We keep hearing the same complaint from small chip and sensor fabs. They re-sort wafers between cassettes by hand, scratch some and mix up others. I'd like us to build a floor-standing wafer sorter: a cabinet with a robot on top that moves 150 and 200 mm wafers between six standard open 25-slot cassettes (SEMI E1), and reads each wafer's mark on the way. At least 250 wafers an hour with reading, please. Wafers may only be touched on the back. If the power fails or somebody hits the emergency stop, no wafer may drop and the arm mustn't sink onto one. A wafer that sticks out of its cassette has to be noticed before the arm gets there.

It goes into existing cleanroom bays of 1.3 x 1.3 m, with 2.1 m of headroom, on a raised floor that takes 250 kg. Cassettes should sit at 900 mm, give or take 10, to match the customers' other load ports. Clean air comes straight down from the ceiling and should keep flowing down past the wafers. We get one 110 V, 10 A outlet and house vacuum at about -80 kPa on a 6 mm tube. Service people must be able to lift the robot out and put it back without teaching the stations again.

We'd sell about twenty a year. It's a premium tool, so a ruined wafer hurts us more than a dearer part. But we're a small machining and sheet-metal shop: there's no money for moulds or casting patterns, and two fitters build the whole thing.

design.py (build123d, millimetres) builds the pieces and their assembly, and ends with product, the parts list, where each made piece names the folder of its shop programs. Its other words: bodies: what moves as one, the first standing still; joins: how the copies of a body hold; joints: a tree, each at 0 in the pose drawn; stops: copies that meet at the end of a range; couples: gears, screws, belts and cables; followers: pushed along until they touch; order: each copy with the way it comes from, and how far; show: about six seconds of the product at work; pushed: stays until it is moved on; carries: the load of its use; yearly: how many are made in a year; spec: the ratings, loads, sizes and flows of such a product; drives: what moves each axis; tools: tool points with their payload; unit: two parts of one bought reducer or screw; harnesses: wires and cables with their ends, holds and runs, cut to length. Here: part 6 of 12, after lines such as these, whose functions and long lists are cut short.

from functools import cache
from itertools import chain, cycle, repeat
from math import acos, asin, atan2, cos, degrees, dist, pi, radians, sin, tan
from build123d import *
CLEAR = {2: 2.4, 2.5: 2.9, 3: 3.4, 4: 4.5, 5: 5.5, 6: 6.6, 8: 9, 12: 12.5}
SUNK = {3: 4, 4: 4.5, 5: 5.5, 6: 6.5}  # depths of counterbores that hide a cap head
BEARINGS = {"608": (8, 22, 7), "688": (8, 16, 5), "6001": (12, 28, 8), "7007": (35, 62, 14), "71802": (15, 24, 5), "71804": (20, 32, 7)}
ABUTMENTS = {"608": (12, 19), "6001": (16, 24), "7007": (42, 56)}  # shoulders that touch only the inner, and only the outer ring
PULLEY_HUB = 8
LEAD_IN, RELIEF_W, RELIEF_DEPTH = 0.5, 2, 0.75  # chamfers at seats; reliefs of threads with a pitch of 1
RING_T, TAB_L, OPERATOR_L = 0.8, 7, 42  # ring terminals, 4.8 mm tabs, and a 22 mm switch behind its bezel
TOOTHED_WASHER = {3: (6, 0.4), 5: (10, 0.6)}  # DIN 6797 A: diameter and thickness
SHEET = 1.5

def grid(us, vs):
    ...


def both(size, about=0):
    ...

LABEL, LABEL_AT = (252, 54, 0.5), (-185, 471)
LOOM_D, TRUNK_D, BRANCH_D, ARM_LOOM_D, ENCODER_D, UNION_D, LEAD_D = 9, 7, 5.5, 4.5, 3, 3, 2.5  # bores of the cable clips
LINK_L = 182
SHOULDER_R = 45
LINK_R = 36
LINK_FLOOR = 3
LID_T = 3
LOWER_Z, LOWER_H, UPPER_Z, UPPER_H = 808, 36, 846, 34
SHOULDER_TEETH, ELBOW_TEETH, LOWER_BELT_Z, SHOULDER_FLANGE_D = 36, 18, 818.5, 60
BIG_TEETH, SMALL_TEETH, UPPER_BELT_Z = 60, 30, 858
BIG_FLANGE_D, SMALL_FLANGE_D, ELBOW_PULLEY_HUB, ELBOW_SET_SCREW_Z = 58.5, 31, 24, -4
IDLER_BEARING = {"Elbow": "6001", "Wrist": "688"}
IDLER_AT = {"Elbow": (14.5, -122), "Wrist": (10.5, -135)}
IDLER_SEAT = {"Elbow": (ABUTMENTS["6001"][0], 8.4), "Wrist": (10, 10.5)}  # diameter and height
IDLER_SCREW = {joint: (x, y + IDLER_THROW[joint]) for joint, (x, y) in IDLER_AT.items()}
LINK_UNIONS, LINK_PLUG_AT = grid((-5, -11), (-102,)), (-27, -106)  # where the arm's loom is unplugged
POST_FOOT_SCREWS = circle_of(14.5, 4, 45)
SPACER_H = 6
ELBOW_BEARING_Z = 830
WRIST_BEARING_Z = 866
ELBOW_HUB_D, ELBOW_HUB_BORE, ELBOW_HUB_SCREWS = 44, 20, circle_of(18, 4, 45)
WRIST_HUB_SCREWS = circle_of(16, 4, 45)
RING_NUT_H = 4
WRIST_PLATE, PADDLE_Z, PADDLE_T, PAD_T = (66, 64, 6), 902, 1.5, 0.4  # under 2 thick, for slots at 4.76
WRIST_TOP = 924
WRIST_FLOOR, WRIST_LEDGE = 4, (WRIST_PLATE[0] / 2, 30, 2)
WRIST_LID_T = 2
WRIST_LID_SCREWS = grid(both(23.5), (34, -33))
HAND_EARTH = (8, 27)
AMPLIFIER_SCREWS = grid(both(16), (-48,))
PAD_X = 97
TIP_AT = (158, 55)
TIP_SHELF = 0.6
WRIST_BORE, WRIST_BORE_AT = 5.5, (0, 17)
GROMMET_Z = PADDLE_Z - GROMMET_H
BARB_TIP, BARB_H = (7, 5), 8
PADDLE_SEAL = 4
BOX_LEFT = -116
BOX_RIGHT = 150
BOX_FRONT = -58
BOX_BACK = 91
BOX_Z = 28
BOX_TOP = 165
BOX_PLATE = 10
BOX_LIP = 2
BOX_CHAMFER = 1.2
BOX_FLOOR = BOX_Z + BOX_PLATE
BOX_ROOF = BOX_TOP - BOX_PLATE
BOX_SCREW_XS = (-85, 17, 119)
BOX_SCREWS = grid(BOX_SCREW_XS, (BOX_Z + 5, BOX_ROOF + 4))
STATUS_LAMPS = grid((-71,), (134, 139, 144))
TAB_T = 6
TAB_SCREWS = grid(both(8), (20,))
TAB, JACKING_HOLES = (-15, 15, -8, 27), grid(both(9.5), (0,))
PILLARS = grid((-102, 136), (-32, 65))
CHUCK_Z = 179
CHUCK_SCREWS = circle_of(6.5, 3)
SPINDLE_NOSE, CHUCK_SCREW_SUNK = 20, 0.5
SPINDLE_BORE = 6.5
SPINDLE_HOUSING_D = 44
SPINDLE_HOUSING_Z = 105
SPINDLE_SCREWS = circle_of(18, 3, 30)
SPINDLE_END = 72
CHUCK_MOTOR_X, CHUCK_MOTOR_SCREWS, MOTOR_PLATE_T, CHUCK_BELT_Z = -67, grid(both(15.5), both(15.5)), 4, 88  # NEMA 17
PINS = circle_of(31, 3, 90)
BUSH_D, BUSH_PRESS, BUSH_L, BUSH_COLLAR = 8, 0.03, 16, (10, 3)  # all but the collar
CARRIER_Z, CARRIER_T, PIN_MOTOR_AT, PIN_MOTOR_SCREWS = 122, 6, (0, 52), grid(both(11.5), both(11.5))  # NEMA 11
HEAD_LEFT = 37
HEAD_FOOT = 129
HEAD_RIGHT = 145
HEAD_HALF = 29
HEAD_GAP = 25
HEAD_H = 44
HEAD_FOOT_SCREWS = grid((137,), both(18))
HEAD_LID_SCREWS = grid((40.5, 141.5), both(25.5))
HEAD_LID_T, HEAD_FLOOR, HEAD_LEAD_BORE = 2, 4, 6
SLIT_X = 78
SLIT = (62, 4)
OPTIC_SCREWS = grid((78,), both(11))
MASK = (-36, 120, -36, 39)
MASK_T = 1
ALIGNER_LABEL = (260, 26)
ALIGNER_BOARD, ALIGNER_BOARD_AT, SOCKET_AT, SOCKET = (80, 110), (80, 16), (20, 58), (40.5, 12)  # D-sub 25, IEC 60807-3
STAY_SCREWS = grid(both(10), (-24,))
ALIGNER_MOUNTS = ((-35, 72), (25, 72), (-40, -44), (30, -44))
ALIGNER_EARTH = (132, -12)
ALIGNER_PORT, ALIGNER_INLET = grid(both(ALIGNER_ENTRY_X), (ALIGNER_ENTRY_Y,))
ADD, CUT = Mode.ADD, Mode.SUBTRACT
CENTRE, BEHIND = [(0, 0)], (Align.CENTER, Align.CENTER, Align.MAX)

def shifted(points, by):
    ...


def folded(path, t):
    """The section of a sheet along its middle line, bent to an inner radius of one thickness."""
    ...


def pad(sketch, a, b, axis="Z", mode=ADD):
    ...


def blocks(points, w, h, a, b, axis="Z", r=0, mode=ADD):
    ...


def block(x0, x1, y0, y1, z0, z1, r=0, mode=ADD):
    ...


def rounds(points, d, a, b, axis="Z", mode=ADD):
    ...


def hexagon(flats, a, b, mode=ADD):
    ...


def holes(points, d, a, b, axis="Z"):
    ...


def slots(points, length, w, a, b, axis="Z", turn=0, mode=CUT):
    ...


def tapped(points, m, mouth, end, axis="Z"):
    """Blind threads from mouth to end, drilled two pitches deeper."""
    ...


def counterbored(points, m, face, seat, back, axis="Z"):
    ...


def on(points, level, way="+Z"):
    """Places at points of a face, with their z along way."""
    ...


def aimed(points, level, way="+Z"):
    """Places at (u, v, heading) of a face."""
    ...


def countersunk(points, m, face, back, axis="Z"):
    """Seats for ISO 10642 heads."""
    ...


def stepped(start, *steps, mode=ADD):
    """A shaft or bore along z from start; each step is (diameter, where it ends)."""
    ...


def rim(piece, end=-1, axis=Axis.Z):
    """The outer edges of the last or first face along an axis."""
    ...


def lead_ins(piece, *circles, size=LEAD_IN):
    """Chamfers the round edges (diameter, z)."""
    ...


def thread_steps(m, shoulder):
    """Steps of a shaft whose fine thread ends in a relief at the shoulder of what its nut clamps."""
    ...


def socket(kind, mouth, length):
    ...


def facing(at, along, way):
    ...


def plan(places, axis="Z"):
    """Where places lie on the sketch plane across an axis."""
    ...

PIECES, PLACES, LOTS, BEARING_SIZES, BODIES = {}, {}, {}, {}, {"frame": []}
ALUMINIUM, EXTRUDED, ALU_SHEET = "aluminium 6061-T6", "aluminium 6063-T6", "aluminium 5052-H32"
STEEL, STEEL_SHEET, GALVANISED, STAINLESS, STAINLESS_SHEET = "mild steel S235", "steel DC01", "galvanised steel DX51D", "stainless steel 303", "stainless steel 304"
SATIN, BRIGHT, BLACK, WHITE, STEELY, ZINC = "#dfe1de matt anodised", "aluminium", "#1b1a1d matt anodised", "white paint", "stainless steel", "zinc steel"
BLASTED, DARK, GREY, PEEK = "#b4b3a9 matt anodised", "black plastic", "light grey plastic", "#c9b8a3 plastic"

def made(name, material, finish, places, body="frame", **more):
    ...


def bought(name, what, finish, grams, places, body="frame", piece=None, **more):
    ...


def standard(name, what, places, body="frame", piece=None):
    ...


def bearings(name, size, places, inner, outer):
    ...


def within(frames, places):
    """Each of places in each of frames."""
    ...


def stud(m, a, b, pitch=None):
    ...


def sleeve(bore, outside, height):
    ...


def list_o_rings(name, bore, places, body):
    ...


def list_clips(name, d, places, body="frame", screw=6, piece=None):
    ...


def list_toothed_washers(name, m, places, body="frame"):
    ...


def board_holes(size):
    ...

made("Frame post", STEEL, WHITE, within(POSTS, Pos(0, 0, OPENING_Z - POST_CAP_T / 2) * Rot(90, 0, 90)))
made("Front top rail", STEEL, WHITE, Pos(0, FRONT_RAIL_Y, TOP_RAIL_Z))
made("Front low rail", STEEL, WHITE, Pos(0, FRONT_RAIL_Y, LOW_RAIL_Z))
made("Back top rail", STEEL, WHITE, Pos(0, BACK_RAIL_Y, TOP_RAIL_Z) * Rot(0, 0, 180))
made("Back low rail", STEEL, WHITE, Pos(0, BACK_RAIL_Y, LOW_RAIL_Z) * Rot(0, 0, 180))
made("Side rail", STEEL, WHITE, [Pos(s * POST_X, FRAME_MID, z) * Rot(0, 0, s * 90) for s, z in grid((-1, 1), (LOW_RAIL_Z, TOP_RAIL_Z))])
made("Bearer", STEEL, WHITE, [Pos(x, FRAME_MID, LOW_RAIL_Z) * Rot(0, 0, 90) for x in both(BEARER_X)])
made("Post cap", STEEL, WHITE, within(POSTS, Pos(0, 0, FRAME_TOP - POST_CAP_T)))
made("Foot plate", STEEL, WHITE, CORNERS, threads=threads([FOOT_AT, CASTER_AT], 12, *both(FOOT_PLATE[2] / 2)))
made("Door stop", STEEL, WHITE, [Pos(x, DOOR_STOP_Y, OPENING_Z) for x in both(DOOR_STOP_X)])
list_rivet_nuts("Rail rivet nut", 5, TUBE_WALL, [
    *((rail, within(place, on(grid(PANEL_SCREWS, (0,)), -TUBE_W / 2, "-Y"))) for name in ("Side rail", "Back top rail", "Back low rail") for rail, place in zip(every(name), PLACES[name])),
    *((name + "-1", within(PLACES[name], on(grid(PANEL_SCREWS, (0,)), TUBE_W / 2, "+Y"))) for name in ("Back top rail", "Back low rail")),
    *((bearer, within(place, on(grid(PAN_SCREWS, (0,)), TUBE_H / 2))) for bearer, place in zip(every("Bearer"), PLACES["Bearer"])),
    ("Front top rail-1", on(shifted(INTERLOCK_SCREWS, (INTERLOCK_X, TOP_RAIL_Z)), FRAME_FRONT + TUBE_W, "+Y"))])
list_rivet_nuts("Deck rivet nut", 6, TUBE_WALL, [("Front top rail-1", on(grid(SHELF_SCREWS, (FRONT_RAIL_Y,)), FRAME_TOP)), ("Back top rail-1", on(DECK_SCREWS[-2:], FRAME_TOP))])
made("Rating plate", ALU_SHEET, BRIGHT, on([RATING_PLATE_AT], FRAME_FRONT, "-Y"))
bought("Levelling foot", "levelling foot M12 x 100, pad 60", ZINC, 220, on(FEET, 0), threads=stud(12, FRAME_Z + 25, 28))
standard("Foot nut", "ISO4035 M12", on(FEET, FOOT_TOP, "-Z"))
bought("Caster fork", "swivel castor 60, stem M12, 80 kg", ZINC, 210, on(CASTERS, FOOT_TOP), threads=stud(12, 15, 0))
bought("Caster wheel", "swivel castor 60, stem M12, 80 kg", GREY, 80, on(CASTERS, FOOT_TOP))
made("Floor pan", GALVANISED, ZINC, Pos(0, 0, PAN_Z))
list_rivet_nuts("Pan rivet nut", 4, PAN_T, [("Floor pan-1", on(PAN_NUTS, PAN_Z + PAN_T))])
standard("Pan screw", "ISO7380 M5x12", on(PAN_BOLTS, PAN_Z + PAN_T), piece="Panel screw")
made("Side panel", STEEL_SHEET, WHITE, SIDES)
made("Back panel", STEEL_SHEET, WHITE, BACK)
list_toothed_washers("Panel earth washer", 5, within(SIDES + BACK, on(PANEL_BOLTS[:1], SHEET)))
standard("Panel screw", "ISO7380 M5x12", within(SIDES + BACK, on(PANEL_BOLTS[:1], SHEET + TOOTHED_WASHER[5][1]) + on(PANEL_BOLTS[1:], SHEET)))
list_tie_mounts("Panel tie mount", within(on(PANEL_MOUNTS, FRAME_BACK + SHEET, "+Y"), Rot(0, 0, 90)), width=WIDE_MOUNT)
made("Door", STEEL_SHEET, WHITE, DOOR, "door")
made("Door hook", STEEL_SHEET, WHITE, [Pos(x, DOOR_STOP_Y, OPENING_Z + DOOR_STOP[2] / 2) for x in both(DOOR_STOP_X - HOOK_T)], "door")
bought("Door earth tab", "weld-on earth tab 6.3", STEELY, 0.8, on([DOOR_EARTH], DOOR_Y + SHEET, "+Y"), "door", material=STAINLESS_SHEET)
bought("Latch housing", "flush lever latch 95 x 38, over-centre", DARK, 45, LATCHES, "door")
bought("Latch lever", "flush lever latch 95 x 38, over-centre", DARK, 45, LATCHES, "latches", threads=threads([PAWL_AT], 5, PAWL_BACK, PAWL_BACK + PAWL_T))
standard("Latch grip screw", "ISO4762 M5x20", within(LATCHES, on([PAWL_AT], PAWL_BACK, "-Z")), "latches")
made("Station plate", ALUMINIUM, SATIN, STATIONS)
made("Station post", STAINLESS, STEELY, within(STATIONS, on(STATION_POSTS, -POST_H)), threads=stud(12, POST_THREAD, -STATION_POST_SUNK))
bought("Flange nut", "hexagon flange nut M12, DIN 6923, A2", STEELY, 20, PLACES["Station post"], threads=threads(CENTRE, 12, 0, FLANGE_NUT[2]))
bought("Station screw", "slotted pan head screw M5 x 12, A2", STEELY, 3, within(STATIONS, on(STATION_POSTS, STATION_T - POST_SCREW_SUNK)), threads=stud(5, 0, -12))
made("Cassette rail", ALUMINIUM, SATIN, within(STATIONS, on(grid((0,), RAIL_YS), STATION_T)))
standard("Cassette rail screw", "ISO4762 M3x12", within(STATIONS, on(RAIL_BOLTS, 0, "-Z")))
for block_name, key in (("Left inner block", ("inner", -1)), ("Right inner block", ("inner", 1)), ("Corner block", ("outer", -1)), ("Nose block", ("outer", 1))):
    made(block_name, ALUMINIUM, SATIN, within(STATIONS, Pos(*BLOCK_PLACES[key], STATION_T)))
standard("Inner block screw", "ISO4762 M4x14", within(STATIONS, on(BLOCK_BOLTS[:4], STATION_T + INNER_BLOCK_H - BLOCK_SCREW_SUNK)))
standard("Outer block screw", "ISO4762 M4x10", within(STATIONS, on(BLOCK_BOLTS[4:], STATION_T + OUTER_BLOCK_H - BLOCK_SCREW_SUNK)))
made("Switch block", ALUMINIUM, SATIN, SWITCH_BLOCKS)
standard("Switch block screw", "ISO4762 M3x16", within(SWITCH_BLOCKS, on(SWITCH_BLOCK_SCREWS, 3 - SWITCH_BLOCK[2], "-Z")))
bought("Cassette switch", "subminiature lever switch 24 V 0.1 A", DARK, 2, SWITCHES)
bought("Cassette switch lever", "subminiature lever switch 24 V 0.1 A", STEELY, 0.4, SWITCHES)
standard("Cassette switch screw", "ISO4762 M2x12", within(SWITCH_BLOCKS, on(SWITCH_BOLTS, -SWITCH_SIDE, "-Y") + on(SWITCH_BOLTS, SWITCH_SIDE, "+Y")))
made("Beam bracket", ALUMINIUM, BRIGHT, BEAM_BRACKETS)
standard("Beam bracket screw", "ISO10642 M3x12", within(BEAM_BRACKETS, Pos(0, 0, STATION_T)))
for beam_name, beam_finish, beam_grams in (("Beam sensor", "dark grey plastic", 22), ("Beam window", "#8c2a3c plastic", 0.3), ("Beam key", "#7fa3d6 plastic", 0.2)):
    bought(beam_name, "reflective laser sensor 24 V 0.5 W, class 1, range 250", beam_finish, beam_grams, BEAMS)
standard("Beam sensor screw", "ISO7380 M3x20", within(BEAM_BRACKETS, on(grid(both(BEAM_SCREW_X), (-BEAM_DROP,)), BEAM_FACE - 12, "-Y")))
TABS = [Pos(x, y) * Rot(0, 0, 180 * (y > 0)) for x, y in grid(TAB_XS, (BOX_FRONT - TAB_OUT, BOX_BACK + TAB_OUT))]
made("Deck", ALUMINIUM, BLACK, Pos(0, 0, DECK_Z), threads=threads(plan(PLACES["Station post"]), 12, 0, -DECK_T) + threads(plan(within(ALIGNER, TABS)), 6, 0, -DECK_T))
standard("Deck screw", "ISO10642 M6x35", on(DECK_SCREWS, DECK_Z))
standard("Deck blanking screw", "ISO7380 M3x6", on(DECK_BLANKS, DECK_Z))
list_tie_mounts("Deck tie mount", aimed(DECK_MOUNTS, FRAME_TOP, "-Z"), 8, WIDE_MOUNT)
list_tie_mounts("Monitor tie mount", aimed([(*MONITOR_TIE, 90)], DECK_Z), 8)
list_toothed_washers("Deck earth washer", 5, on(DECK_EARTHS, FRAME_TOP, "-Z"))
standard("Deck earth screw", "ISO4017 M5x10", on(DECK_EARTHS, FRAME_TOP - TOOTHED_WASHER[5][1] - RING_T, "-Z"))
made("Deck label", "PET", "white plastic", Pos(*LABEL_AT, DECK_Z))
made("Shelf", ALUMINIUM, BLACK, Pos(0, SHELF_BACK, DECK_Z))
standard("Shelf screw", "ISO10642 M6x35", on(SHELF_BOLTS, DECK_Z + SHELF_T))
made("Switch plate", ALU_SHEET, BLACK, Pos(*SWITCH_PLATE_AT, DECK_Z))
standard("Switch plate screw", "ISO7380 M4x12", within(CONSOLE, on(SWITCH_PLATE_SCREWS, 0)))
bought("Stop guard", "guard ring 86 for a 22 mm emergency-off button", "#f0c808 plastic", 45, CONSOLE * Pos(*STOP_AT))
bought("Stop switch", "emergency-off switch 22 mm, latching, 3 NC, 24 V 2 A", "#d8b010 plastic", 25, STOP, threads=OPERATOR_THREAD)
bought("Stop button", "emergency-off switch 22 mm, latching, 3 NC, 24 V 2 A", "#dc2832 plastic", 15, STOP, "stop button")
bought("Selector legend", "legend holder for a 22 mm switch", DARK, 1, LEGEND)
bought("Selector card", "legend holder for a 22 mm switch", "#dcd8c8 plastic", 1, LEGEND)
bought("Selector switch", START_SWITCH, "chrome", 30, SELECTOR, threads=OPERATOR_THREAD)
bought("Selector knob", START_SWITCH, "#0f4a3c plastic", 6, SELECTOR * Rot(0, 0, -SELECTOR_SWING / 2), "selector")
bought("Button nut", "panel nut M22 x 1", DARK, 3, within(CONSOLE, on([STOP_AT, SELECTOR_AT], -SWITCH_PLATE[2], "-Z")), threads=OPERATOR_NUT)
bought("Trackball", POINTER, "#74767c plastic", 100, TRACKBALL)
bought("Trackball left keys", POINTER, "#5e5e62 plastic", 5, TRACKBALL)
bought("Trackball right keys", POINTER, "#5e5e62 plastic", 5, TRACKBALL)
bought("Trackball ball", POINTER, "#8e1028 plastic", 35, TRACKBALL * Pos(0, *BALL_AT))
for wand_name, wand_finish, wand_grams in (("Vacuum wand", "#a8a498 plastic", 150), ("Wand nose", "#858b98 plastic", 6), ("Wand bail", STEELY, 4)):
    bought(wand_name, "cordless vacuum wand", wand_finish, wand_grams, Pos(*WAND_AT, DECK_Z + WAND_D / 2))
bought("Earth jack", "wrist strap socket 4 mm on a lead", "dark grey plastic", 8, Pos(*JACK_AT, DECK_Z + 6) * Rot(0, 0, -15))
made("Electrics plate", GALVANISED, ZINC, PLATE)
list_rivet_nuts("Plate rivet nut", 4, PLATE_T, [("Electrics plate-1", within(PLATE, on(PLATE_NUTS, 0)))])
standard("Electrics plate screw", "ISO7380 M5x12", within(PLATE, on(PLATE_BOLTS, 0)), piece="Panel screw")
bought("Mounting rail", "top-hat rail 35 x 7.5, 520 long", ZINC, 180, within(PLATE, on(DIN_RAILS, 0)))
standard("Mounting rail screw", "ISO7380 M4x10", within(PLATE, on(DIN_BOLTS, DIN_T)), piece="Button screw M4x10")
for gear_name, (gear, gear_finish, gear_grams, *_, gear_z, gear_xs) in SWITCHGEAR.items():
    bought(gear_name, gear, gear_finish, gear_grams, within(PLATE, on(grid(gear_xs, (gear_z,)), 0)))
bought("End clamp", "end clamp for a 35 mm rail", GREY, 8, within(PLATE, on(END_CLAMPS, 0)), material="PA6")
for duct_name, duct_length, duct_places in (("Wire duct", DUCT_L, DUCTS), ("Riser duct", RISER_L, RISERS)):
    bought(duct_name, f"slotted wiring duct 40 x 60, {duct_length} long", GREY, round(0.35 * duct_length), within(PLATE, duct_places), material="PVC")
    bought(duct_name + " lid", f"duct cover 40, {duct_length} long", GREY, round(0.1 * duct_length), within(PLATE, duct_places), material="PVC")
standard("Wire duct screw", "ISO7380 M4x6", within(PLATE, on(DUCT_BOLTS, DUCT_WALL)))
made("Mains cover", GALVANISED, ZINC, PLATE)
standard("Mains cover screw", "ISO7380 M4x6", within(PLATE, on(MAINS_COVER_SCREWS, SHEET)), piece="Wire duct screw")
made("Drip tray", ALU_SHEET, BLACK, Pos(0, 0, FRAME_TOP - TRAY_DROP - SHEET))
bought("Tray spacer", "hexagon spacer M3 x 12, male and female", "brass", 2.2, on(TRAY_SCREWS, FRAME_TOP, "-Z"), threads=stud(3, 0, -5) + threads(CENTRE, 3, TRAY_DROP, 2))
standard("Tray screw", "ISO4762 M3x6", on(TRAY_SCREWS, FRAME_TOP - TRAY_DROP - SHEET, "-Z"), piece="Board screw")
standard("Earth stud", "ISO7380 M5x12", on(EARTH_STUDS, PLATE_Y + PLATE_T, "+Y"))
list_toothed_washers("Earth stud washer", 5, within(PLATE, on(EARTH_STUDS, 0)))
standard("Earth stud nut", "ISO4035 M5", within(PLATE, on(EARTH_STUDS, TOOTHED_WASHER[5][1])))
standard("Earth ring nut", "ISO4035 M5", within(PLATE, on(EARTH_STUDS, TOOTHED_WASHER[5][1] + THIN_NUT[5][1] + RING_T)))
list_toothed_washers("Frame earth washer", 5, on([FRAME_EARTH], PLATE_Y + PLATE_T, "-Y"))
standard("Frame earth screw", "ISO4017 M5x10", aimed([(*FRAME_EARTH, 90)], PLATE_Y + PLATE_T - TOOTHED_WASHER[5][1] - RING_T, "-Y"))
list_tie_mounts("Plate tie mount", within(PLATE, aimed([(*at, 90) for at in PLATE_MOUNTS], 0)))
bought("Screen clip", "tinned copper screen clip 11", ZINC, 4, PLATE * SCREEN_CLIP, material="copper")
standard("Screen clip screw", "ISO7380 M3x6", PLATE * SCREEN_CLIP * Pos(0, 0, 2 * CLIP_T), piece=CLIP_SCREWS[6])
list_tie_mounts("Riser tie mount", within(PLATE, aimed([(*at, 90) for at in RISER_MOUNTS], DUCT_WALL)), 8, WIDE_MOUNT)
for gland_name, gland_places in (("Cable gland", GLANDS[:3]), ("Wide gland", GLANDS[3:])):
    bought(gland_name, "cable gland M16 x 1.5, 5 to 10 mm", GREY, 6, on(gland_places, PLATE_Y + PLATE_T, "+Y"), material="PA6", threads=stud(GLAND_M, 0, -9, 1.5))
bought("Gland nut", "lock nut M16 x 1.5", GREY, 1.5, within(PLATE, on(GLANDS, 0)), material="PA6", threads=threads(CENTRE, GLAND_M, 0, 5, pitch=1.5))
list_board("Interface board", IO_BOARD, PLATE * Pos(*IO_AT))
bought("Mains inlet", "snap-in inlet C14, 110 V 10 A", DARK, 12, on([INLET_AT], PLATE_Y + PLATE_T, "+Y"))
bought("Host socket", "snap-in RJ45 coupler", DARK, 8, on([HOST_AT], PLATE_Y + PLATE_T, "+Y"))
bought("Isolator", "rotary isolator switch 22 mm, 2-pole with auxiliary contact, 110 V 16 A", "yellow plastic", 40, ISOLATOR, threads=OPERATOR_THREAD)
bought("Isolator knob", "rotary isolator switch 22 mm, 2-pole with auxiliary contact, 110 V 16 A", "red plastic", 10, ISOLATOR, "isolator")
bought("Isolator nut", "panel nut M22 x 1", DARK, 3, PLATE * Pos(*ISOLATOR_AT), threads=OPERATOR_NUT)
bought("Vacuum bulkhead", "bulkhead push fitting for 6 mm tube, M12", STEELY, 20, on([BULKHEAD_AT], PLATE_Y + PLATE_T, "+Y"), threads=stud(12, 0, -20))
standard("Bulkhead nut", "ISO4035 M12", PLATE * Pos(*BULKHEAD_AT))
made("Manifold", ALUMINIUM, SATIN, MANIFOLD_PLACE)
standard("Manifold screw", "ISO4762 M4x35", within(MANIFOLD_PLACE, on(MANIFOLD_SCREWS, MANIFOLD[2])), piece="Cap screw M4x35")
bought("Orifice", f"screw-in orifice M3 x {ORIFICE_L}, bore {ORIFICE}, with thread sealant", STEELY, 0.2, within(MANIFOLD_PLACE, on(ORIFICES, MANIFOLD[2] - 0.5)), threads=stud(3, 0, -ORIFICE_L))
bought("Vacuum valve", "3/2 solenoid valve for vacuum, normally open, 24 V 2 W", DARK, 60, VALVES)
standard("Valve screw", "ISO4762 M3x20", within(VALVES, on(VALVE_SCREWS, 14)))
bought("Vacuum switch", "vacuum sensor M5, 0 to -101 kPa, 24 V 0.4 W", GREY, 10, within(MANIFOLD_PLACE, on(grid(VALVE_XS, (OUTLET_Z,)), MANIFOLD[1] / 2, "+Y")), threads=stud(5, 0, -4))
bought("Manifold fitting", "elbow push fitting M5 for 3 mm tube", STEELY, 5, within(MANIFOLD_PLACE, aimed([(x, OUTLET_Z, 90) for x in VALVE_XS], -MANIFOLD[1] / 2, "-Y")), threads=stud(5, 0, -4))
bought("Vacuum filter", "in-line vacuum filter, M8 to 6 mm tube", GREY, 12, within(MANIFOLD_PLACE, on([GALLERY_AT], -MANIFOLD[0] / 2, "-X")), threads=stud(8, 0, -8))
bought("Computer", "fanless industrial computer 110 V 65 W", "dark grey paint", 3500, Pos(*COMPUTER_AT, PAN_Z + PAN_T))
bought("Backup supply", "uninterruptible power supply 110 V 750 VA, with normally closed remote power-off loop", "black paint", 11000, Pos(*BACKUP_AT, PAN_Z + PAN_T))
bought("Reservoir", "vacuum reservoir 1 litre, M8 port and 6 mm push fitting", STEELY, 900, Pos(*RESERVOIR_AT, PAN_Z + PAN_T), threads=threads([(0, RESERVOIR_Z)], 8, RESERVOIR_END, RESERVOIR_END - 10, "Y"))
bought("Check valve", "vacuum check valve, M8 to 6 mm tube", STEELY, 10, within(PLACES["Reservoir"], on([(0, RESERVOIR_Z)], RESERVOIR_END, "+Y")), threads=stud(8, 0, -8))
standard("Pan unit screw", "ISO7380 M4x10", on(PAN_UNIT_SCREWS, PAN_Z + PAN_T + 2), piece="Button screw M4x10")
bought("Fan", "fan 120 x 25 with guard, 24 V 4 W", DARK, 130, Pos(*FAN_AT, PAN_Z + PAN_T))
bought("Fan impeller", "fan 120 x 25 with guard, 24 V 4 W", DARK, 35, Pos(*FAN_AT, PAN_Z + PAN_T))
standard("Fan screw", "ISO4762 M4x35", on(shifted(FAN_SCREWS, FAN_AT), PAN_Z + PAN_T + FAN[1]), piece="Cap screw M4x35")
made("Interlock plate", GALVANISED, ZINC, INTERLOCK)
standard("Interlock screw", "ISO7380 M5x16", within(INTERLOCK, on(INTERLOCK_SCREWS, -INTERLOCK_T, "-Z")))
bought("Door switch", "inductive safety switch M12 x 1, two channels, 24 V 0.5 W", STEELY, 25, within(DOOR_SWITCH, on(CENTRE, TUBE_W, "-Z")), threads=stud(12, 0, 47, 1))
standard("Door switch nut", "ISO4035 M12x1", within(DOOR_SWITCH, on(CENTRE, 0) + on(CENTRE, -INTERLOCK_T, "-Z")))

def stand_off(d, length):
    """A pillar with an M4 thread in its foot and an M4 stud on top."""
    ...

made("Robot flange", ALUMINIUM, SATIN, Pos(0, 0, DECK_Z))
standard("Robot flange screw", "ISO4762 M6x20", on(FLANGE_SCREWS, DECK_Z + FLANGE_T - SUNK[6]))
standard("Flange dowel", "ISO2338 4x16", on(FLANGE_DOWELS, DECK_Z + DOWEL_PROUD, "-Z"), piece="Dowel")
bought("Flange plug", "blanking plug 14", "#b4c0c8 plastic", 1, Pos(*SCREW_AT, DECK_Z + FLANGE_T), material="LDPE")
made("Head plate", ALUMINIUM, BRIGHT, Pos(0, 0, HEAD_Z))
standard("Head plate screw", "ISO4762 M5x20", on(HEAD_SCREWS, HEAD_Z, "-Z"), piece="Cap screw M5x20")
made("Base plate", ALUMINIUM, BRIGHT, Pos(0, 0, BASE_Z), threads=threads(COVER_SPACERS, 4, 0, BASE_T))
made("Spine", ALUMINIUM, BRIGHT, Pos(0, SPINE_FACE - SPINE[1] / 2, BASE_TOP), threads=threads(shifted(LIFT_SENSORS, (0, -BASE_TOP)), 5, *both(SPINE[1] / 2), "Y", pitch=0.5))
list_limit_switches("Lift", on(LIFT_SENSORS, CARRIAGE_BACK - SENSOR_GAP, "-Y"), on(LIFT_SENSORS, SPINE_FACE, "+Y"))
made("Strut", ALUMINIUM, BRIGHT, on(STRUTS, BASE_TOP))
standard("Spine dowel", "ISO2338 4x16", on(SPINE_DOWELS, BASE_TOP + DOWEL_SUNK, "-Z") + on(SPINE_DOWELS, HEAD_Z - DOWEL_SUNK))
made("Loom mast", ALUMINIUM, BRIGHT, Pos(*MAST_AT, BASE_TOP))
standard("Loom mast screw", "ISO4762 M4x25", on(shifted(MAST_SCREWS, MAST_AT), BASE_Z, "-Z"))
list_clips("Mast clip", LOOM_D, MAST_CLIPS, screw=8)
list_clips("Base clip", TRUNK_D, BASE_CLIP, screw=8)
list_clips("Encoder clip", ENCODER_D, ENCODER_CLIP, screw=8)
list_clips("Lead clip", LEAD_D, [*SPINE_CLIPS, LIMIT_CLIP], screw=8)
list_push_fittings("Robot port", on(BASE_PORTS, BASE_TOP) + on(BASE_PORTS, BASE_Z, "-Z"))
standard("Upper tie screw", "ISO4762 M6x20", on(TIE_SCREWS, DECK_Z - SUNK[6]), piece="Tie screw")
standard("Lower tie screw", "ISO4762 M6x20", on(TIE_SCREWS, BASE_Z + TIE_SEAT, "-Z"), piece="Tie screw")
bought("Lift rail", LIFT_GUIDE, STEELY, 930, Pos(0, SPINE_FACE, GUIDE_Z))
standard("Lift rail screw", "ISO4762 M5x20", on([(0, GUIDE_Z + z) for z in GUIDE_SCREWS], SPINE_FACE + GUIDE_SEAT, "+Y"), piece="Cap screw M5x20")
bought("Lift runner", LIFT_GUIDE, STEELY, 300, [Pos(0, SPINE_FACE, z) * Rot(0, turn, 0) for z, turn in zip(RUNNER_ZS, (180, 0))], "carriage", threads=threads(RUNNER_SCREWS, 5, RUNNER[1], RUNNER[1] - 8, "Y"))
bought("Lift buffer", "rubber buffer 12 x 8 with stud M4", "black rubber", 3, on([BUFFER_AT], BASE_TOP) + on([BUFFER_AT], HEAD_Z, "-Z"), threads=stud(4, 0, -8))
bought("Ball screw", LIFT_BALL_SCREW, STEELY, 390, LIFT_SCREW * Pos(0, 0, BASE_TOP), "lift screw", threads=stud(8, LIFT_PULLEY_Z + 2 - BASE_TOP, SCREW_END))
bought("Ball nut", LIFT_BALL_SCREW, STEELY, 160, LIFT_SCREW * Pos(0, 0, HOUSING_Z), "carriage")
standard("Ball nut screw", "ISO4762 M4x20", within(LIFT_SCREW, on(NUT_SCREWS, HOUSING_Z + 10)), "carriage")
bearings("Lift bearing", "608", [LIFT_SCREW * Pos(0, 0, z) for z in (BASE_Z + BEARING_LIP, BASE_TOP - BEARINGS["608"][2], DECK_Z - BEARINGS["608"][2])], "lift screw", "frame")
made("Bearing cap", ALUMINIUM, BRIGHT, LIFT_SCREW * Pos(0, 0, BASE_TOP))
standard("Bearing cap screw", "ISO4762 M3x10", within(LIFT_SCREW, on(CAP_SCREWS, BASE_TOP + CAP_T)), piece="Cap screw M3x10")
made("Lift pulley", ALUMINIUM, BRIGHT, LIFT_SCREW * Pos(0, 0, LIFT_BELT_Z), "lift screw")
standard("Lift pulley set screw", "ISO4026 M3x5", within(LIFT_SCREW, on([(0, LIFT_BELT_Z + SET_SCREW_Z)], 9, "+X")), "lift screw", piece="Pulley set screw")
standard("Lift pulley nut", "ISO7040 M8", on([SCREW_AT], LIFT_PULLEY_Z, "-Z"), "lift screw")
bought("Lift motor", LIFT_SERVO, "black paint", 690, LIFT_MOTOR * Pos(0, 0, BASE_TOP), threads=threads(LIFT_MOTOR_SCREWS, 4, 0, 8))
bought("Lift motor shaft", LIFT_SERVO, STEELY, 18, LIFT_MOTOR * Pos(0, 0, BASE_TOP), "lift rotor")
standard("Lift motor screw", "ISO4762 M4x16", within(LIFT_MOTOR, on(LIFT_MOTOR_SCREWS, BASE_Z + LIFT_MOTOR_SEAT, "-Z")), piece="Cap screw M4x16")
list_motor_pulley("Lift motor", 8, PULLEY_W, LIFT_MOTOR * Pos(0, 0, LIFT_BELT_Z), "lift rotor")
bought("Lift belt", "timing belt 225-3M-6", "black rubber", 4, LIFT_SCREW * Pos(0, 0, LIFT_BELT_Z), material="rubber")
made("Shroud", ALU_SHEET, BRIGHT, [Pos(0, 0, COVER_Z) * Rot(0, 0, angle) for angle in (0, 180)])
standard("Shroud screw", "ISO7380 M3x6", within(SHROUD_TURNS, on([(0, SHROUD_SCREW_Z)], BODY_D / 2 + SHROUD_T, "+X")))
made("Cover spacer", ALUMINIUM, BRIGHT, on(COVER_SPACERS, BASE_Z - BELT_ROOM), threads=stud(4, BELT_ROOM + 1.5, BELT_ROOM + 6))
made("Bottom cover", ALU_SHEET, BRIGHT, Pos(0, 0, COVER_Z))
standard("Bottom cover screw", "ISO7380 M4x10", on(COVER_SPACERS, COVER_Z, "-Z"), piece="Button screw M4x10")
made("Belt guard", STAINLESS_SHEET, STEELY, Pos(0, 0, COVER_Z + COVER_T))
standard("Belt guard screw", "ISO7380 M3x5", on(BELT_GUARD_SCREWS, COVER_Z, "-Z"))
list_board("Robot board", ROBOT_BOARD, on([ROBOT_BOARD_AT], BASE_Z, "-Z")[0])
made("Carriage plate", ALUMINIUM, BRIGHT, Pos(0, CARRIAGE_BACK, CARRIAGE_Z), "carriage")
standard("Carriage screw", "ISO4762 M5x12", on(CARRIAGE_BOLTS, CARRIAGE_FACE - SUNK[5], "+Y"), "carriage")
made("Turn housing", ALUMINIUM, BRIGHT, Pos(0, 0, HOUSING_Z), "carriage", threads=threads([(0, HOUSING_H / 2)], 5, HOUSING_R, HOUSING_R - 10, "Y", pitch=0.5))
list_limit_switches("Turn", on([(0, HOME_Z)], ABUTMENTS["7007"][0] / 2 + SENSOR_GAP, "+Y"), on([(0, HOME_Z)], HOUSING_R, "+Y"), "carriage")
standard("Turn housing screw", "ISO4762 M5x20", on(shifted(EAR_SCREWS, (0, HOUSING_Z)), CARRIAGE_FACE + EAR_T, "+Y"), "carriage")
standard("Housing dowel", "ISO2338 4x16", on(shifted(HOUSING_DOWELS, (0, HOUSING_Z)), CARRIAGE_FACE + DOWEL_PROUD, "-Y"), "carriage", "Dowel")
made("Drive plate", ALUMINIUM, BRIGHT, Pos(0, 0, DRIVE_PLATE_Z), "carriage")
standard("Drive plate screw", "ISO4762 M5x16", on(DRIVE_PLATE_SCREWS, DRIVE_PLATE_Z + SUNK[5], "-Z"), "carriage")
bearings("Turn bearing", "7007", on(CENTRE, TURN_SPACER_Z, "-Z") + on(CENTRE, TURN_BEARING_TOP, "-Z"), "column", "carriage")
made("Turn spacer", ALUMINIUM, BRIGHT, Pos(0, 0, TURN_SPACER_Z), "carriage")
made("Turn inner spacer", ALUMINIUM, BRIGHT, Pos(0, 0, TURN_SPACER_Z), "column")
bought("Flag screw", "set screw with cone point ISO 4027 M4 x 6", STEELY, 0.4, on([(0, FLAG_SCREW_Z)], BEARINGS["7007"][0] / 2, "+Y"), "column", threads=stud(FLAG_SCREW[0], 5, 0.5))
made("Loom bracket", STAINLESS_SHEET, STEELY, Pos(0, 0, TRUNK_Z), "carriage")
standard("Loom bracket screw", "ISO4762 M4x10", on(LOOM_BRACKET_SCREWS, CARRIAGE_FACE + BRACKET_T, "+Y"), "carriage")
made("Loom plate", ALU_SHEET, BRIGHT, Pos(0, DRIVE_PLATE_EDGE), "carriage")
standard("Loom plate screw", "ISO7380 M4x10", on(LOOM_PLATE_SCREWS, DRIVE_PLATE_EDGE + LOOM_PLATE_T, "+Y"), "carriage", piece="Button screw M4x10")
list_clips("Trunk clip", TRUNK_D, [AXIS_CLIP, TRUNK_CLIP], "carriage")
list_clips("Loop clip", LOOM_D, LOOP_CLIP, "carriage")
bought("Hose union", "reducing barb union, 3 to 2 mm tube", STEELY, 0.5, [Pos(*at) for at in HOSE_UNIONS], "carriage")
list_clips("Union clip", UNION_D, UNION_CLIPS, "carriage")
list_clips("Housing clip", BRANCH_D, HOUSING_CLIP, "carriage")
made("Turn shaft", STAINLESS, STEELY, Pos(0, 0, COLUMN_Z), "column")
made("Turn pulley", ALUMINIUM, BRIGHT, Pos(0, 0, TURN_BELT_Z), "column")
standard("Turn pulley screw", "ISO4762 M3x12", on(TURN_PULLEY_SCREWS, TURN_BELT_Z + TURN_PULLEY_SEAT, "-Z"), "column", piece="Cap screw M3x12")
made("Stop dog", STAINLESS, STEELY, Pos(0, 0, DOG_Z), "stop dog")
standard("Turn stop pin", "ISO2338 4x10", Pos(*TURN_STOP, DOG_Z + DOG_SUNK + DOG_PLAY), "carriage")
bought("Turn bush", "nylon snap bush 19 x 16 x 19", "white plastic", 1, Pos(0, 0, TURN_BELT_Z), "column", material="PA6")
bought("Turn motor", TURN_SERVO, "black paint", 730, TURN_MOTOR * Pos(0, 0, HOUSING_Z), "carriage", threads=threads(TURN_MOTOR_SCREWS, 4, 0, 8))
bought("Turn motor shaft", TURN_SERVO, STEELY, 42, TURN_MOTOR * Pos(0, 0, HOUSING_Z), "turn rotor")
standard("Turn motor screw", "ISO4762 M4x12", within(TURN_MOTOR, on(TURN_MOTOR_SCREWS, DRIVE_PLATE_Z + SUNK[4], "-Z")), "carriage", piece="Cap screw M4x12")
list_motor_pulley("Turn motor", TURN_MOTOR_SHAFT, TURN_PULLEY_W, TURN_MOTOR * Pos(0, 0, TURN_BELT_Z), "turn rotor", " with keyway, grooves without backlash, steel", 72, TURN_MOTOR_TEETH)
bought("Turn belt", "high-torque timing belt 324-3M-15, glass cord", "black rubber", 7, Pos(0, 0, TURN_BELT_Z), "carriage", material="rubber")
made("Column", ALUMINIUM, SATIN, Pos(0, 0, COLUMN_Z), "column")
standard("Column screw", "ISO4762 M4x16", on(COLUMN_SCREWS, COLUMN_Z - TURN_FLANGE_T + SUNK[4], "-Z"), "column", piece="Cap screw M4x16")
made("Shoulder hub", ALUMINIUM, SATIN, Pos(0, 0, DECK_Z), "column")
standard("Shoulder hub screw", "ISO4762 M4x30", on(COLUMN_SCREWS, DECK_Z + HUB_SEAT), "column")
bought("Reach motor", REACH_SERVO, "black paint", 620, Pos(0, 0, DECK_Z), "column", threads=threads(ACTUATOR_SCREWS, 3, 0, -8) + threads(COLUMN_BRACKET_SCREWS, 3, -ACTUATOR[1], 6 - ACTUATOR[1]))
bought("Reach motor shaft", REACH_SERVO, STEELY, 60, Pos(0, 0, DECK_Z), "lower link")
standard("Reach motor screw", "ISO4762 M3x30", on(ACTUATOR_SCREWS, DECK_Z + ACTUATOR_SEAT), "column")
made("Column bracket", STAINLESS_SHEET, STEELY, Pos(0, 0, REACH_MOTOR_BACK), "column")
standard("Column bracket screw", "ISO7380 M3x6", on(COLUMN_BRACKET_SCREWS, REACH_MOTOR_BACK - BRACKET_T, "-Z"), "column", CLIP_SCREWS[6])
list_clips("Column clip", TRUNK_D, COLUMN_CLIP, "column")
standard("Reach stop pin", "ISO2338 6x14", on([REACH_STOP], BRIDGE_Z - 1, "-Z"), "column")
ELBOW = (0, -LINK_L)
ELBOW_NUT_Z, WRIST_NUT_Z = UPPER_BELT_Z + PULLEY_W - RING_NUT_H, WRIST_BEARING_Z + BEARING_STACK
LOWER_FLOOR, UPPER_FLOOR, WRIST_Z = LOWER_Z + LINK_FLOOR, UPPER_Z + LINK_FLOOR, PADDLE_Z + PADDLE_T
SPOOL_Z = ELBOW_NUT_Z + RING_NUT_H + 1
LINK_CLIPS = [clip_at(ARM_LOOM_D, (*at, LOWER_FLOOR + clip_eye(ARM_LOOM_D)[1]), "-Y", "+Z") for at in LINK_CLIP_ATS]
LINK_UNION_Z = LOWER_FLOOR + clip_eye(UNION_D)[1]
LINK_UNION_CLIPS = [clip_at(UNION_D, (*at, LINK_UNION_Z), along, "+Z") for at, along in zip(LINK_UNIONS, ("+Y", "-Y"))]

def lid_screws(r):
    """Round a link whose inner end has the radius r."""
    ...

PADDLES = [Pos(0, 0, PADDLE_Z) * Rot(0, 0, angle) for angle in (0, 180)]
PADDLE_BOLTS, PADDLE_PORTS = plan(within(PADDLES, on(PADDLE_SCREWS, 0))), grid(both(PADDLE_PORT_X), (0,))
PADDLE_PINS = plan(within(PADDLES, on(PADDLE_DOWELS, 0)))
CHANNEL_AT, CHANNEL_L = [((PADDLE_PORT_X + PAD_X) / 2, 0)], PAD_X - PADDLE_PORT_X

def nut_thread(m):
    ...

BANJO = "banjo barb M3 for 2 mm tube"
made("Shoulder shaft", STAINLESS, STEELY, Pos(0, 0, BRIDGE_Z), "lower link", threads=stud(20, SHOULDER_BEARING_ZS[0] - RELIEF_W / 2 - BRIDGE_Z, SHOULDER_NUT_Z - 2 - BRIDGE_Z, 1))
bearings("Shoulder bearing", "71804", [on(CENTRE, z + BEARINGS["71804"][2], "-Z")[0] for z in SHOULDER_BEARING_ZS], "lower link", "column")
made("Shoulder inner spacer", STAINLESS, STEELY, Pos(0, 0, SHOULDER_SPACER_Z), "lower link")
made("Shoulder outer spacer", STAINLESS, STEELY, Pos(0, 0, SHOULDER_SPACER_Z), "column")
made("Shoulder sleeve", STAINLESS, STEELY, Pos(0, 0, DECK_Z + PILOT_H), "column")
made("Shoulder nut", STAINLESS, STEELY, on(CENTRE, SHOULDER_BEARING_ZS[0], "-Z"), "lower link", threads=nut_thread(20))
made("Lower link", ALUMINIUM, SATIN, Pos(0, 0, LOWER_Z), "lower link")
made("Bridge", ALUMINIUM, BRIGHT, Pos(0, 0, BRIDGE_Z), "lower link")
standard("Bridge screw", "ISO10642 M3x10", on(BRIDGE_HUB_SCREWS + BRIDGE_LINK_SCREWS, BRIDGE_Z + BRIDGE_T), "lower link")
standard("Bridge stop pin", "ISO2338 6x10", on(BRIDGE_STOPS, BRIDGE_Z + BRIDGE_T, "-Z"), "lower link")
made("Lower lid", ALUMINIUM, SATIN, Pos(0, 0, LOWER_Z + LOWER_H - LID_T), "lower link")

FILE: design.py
made("Elbow lid", ALUMINIUM, SATIN, PLACES["Lower lid"], "lower link")
standard("Lower lid screw", "ISO10642 M2x8", on(lid_screws(SHOULDER_R), LOWER_Z + LOWER_H), "lower link")
bought("Lower belt", "high-torque timing belt 505-5M-9, glass cord", "black rubber", 18, Pos(0, 0, LOWER_BELT_Z), "lower link", material="rubber")
made("Upper link", ALUMINIUM, SATIN, Pos(0, 0, UPPER_Z), "upper link")
standard("Upper link screw", "ISO4762 M3x10", on(shifted(ELBOW_HUB_SCREWS, ELBOW), UPPER_FLOOR), "upper link", piece="Cap screw M3x10")
made("Upper lid", ALUMINIUM, SATIN, Pos(0, 0, UPPER_Z + UPPER_H - LID_T), "upper link")
standard("Upper lid screw", "ISO10642 M2x8", on(lid_screws(LINK_R), UPPER_Z + UPPER_H), "upper link")
bought("Upper belt", "timing belt 504-3M-6, glass cord", "black rubber", 8, Pos(0, 0, UPPER_BELT_Z), "upper link", material="rubber")
for joint, centre, floor_z, belt_z, bearing_z, nut_z, carrier, rider in (
        ("Elbow", Pos(*ELBOW), LOWER_FLOOR, LOWER_BELT_Z, ELBOW_BEARING_Z, ELBOW_NUT_Z, "lower link", "upper link"),
        ("Wrist", Pos(0, 0), UPPER_FLOOR, UPPER_BELT_Z, WRIST_BEARING_Z, WRIST_NUT_Z, "upper link", "hand")):
    spacer_z = bearing_z + BEARINGS["71802"][2]
    made(joint + " post", STAINLESS, STEELY, centre * Pos(0, 0, floor_z), carrier, threads=stud(15, nut_z + RELIEF_W / 2 - floor_z, nut_z + RING_NUT_H + 1 - floor_z, 1))
    standard(joint + " post screw", "ISO10642 M3x8", within(centre, on(POST_FOOT_SCREWS, floor_z - LINK_FLOOR, "-Z")), carrier, "Post screw")
    made(joint + " hub", ALUMINIUM, SATIN, centre * Pos(0, 0, belt_z), rider)
    bearings(joint + " bearing", "71802", [centre * Pos(0, 0, z) for z in (bearing_z, spacer_z + SPACER_H)], carrier, rider)
    made(joint + " inner spacer", STAINLESS, STEELY, centre * Pos(0, 0, spacer_z), carrier, folder="inner_spacer")
    made(joint + " outer spacer", STAINLESS, STEELY, centre * Pos(0, 0, spacer_z), rider, folder="outer_spacer")
    made(joint + " post nut", STAINLESS, STEELY, centre * Pos(0, 0, nut_z), carrier, folder="post_nut", threads=nut_thread(15))
    made(joint + " idler post", STAINLESS, STEELY, Pos(*IDLER_AT[joint], floor_z), carrier)
    standard(joint + " idler screw", "ISO10642 M3x10", on([IDLER_SCREW[joint]], floor_z - LINK_FLOOR, "-Z"), carrier, "Idler screw")
    bearings(joint + " idler", IDLER_BEARING[joint], Pos(*IDLER_AT[joint], floor_z + IDLER_SEAT[joint][1]), carrier, carrier)
list_clips("Elbow clip", ARM_LOOM_D, LINK_CLIPS, "lower link", screw=5)
bought("Link union", "barb union for 2 mm tube", STEELY, 0.5, [facing((*at, LINK_UNION_Z), "+X", "+Y") for at in LINK_UNIONS], "lower link")
list_clips("Link union clip", UNION_D, LINK_UNION_CLIPS, "lower link", screw=5, piece="Union clip")
made("Elbow spool", "PA6 cast", "white plastic", Pos(*ELBOW, SPOOL_Z), "lower link")
made("Elbow pulley", ALUMINIUM, BRIGHT, Pos(*ELBOW, UPPER_BELT_Z), "lower link")
standard("Elbow pulley set screw", "ISO4026 M3x4", on([(0, UPPER_BELT_Z + ELBOW_SET_SCREW_Z)], 11.5 - LINK_L, "+Y"), "lower link")
made("Wrist plate", ALUMINIUM, BLACK, Pos(0, 0, PADDLE_Z), "hand")
standard("Wrist plate screw", "ISO10642 M3x20", on(WRIST_HUB_SCREWS, PADDLE_Z), "hand")
bought("Wrist grommet", "slit rubber cable bush 8 x 4 x 5", "black rubber", 0.3, Pos(*WRIST_BORE_AT, GROMMET_Z), "hand", material="rubber EPDM")
made("Paddle", ALUMINIUM, "#46424c anodised aluminium", PADDLES, "hand")
made("Channel strip", STAINLESS_SHEET, STEELY, within(PADDLES, on(CHANNEL_AT, 0)), "hand")
made("Vacuum pad", "PEEK ESD", "#7f89a3 plastic", within(PADDLES, Pos(PAD_X, 0, PADDLE_T)), "hand")
bought("Mapping head", "flat side-view photoelectric head in PEEK, with lead, through beam, 5 V 0.05 W", "#8d93a3 plastic", 0.3, within(PADDLES, on(grid(TIP_AT[:1], both(TIP_AT[1])), TIP_SHELF)), "hand")
made("Wrist block", ALUMINIUM, BLACK, Pos(0, 0, WRIST_Z), "hand")
list_o_rings("Paddle seal", PADDLE_SEAL, on(PADDLE_PORTS, WRIST_Z), "hand")
standard("Paddle screw", "ISO4762 M3x10", on(PADDLE_BOLTS, WRIST_Z + WRIST_FLOOR), "hand")
bought("Hose barb", BANJO, STEELY, 0.8, aimed([(*at, 180) for at in PADDLE_PORTS[::-1]], WRIST_Z + WRIST_FLOOR), "hand")
bought("Barb screw", BANJO, STEELY, 0.8, within(PLACES["Hose barb"], Pos(0, 0, BARB_H)), "hand", threads=stud(3, 1 - BARB_H, -BARB_H - 3))
standard("Paddle dowel", "ISO2338 2.5x6", on(PADDLE_PINS, WRIST_Z - 0.1, "-Z"), "hand")
list_toothed_washers("Hand earth washer", 3, on([HAND_EARTH], WRIST_Z + WRIST_FLOOR), "hand")
standard("Hand earth screw", "ISO7380 M3x5", on([HAND_EARTH], WRIST_Z + WRIST_FLOOR + TOOTHED_WASHER[3][1] + RING_T), "hand")
bought("Mapping amplifier", "photoelectric amplifier, two channels, 24 V 1 W", DARK, 12, Pos(0, AMPLIFIER_SCREWS[0][1], WRIST_Z + WRIST_FLOOR), "hand")
standard("Amplifier screw", "ISO4762 M2x6", on(AMPLIFIER_SCREWS, WRIST_Z + WRIST_FLOOR + 2), "hand")
made("Wrist lid", ALUMINIUM, BLACK, Pos(0, 0, WRIST_TOP), "hand")
standard("Wrist lid screw", "ISO10642 M2x6", on(WRIST_LID_SCREWS, WRIST_TOP + WRIST_LID_T), "hand", piece="Lid screw")


# ================================================================ prealigner
BOX_INSIDE = (BOX_LEFT + SHEET + 0.3, BOX_RIGHT - SHEET - 0.3, BOX_FRONT + SHEET, BOX_BACK - SHEET)
TAB_Z = BOX_Z - TAB_T
SOCKET_SCREWS = grid(both(23.5), (0,))
SOCKET_CONTACTS = [((k - (count - 1) / 2) * 2.77, y) for count, y in ((13, 1.42), (12, -1.42)) for k in range(count)]


def cover_threads(z):
    tapped(grid(BOX_SCREW_XS, (z,)), 2.5, BOX_INSIDE[2], BOX_INSIDE[2] + 6.5, "Y")
    tapped(grid(BOX_SCREW_XS, (z,)), 2.5, BOX_INSIDE[3], BOX_INSIDE[3] - 6.5, "Y")


def make_aligner_base():
    t = BOX_PLATE
    with BuildPart() as piece:
        block(*BOX_INSIDE, 0, t, r=3)
        countersunk(PILLARS, 4, 0, t)
        counterbored(shifted(PIN_MOTOR_SCREWS, PIN_MOTOR_AT), 2.5, 0, SUNK[3], t)
        holes(plan(within(TABS, on(TAB_SCREWS, 0))), 4, 0, t)
        holes(shifted(board_holes(ALIGNER_BOARD), ALIGNER_BOARD_AT), 3, 0, t)
        holes([*STAY_SCREWS, ALIGNER_EARTH], 3, 0, t)
        holes([ALIGNER_INLET], 10, 0, t)
        holes([ALIGNER_PORT], 5, 0, t)  # vacuum passes between two fittings
        cover_threads(BOX_SCREWS[0][1] - BOX_Z)
    return piece.part


def make_aligner_top():
    t = BOX_PLATE
    with BuildPart() as piece:
        block(BOX_LEFT, BOX_RIGHT, BOX_FRONT, BOX_BACK, t - BOX_LIP, t, r=3)
        chamfer(rim(piece), BOX_CHAMFER)
        block(*BOX_INSIDE, 0, t - BOX_LIP, r=3)
        holes(CENTRE, ABUTMENTS["6001"][1], 0, t)
        holes(PINS, BUSH_D, 0, t)
        counterbored(SPINDLE_SCREWS, 3, t, t - SUNK[3], 0)
        slots([(SLIT_X, 0)], *SLIT, 0, t)
        holes(OPTIC_SCREWS, 3, 0, t)
        holes(HEAD_FOOT_SCREWS, CLEAR[4], 0, t)
        holes([(HEAD_FOOT_SCREWS[0][0], 0)], HEAD_LEAD_BORE, 0, t)
        tapped(PILLARS, 4, 0, 7)
        tapped(ALIGNER_MOUNTS, 3, 0, 7)
        cover_threads(BOX_SCREWS[1][1] - BOX_ROOF)
    return piece.part


def make_aligner_pillar():
    return stand_off(10, BOX_ROOF - BOX_FLOOR)


def make_aligner_cover():
    left, right, front = BOX_LEFT + SHEET / 2, BOX_RIGHT - SHEET / 2, BOX_FRONT + SHEET / 2
    with BuildPart() as piece:
        pad(folded([(left, BOX_BACK), (left, front), (right, front), (right, BOX_BACK)], SHEET), BOX_Z + 0.2, BOX_TOP - BOX_LIP - 0.2)
        holes(BOX_SCREWS, CLEAR[2.5], BOX_FRONT, 0, "Y")
        holes(STATUS_LAMPS, 3, BOX_FRONT, 0, "Y")
        blocks([SOCKET_AT], *SOCKET, 0, BOX_RIGHT, "X", 2, CUT)
        holes(shifted(SOCKET_SCREWS, SOCKET_AT), CLEAR[3], 0, BOX_RIGHT, "X")
    return piece.part


def make_aligner_lamp():
    with BuildPart() as piece:
        stepped(-9, (3.06, 0), (3.6, 0.5))  # the shank has crush ribs
    return piece.part


def make_aligner_back():
    with BuildPart() as piece:
        block(*BOX_INSIDE[:2], 0, SHEET, BOX_Z + 0.2, BOX_TOP - BOX_LIP - 0.2)
        holes(BOX_SCREWS, CLEAR[2.5], 0, SHEET, "Y")
    return piece.part


def make_aligner_socket():
    """The service port, wired to EIA-232: 1 screen, 2 data in, 3 data out, 7 ground. It carries no supply."""
    with BuildPart() as piece:
        blocks(CENTRE, 53, 12.5, 0, 1, r=1)
        blocks(CENTRE, SOCKET[0] - 1, SOCKET[1] - 1, -10, 6, r=2.5)
        holes(SOCKET_CONTACTS, 1.2, 1, 6)
        holes(SOCKET_SCREWS, 3.2, 0, 1)
    return piece.part


def make_aligner_inlet():
    """The bottom entry for supply and host; z points down."""
    with BuildPart() as piece:
        stepped(-BOX_PLATE - 3, (6, -BOX_PLATE), (10, 0), (8, 4))
        hexagon(13, 0, 3)
        holes(CENTRE, 5.8, -3, 4)
    return piece.part


def make_aligner_tab():
    with BuildPart() as piece:
        block(*TAB, 0, TAB_T, r=4)
        holes([(0, 0), *TAB_SCREWS], CLEAR[4], 0, TAB_T)
        holes(JACKING_HOLES, 4, 0, TAB_T)
    return piece.part


def make_aligner_foot():
    with BuildPart() as piece:
        stepped(-12, (6, -2), (4.6, 0), (8, TAB_Z - 12))
        hexagon(10, TAB_Z - 12, TAB_Z)
        tapped(CENTRE, 4, TAB_Z, TAB_Z - 9)
    return piece.part


def make_aligner_mask():
    with BuildPart() as piece:
        block(*MASK, 0, MASK_T, r=2)
        holes(CENTRE, SPINDLE_NOSE + 2, 0, MASK_T)
        holes(PINS, BUSH_COLLAR[0] + 0.5, 0, MASK_T)
        slots([(SLIT_X, 0)], SLIT[0], 2, 0, MASK_T)
    return piece.part


def make_aligner_label():
    with BuildPart() as piece:
        blocks(CENTRE, *ALIGNER_LABEL, 0, LABEL[2])
    return piece.part


def make_sensor_head():
    with BuildPart() as piece:
        block(HEAD_LEFT, HEAD_RIGHT, *both(HEAD_HALF), 0, HEAD_H, r=2)
        block(HEAD_LEFT, HEAD_FOOT, *both(HEAD_HALF), 0, HEAD_GAP, mode=CUT)
        block(HEAD_LEFT + 3, HEAD_RIGHT - 3, *both(HEAD_HALF - 7), HEAD_GAP + HEAD_FLOOR, HEAD_H, r=4, mode=CUT)
        slots([(SLIT_X, 0)], *SLIT, HEAD_GAP, HEAD_H)
        holes(OPTIC_SCREWS, 3, HEAD_GAP, HEAD_H)
        holes([(HEAD_FOOT_SCREWS[0][0], 0)], HEAD_LEAD_BORE, 0, HEAD_H)
        tapped(HEAD_FOOT_SCREWS, 4, 0, 13)
        tapped(HEAD_LID_SCREWS, 2, HEAD_H, HEAD_H - 6)
    return piece.part


def make_sensor_lid():
    with BuildPart() as piece:
        block(HEAD_LEFT, HEAD_RIGHT, *both(HEAD_HALF), 0, HEAD_LID_T, r=2)
        countersunk(HEAD_LID_SCREWS, 2, HEAD_LID_T, 0)
    return piece.part


LIGHT_LEAD, LINE_SENSOR_MOUTH = (37, 0, 8), facing((39, 0, 12), "+Y", "+X")
STEPPER_MOUTH, CHUCK_ENCODER_MOUTH, PIN_MOTOR_MOUTH = facing((0, 26, 28), "+X", "+Y"), facing((0, 20, 41), "+X", "+Y"), facing((19, 0, 32), "+Y", "+X")


def optic_bar(height):
    blocks(CENTRE, 70, 30, 0, 2, r=2)
    blocks(CENTRE, 70, 14, 2, height)
    holes(shifted(OPTIC_SCREWS, (-SLIT_X, 0)), 3.2, 0, 2)


def make_light_bar():
    with BuildPart() as piece:
        optic_bar(12)
        rounds([LIGHT_LEAD[1:]], 4, 0, LIGHT_LEAD[0], "X")
    return piece.part


def make_line_sensor():
    with BuildPart() as piece:
        optic_bar(18)
        socket("JST GH 5", LINE_SENSOR_MOUTH, 5)
    return piece.part


def make_spindle_housing():
    seat, h = BEARINGS["6001"][1], BOX_ROOF - SPINDLE_HOUSING_Z
    with BuildPart() as piece:
        rounds(CENTRE, SPINDLE_HOUSING_D, 0, h)
        holes(CENTRE, seat, 0, h)  # one bore for both bearings
        lead_ins(piece, (seat, 0), (seat, h))
        tapped(SPINDLE_SCREWS, 3, 0, 9)
        tapped(SPINDLE_SCREWS, 3, h, h - 9)
    return piece.part


SPINDLE_SPACER_Z, SPINDLE_SPACER_H = SPINDLE_HOUSING_Z + BEARINGS["6001"][2], BOX_ROOF - SPINDLE_HOUSING_Z - 2 * BEARINGS["6001"][2]
SPINDLE_NUT_Z = CHUCK_BELT_Z - PULLEY_HUB


def make_spindle_inner_spacer():
    return sleeve(BEARINGS["6001"][0] + 0.1, ABUTMENTS["6001"][0], SPINDLE_SPACER_H)


def make_spindle_outer_spacer():
    return sleeve(ABUTMENTS["6001"][1], BEARINGS["6001"][1] - 0.1, SPINDLE_SPACER_H)


def make_spindle():
    """z = 0 is the chuck's seat."""
    d, end, seat = BEARINGS["6001"][0], SPINDLE_END - CHUCK_Z, BOX_ROOF - CHUCK_Z
    with BuildPart() as piece:
        stepped(end, *thread_steps(d, SPINDLE_NUT_Z - CHUCK_Z), (d, seat), (ABUTMENTS["6001"][0], seat + 2), (SPINDLE_NOSE, 0))
        stepped(end, (5, end + 8), (4.2, end + 42), (SPINDLE_BORE, 0), mode=CUT)
        lead_ins(piece, (d, end), size=0.7)
        tapped(CHUCK_SCREWS, 2, 0, -6.5)
    return piece.part
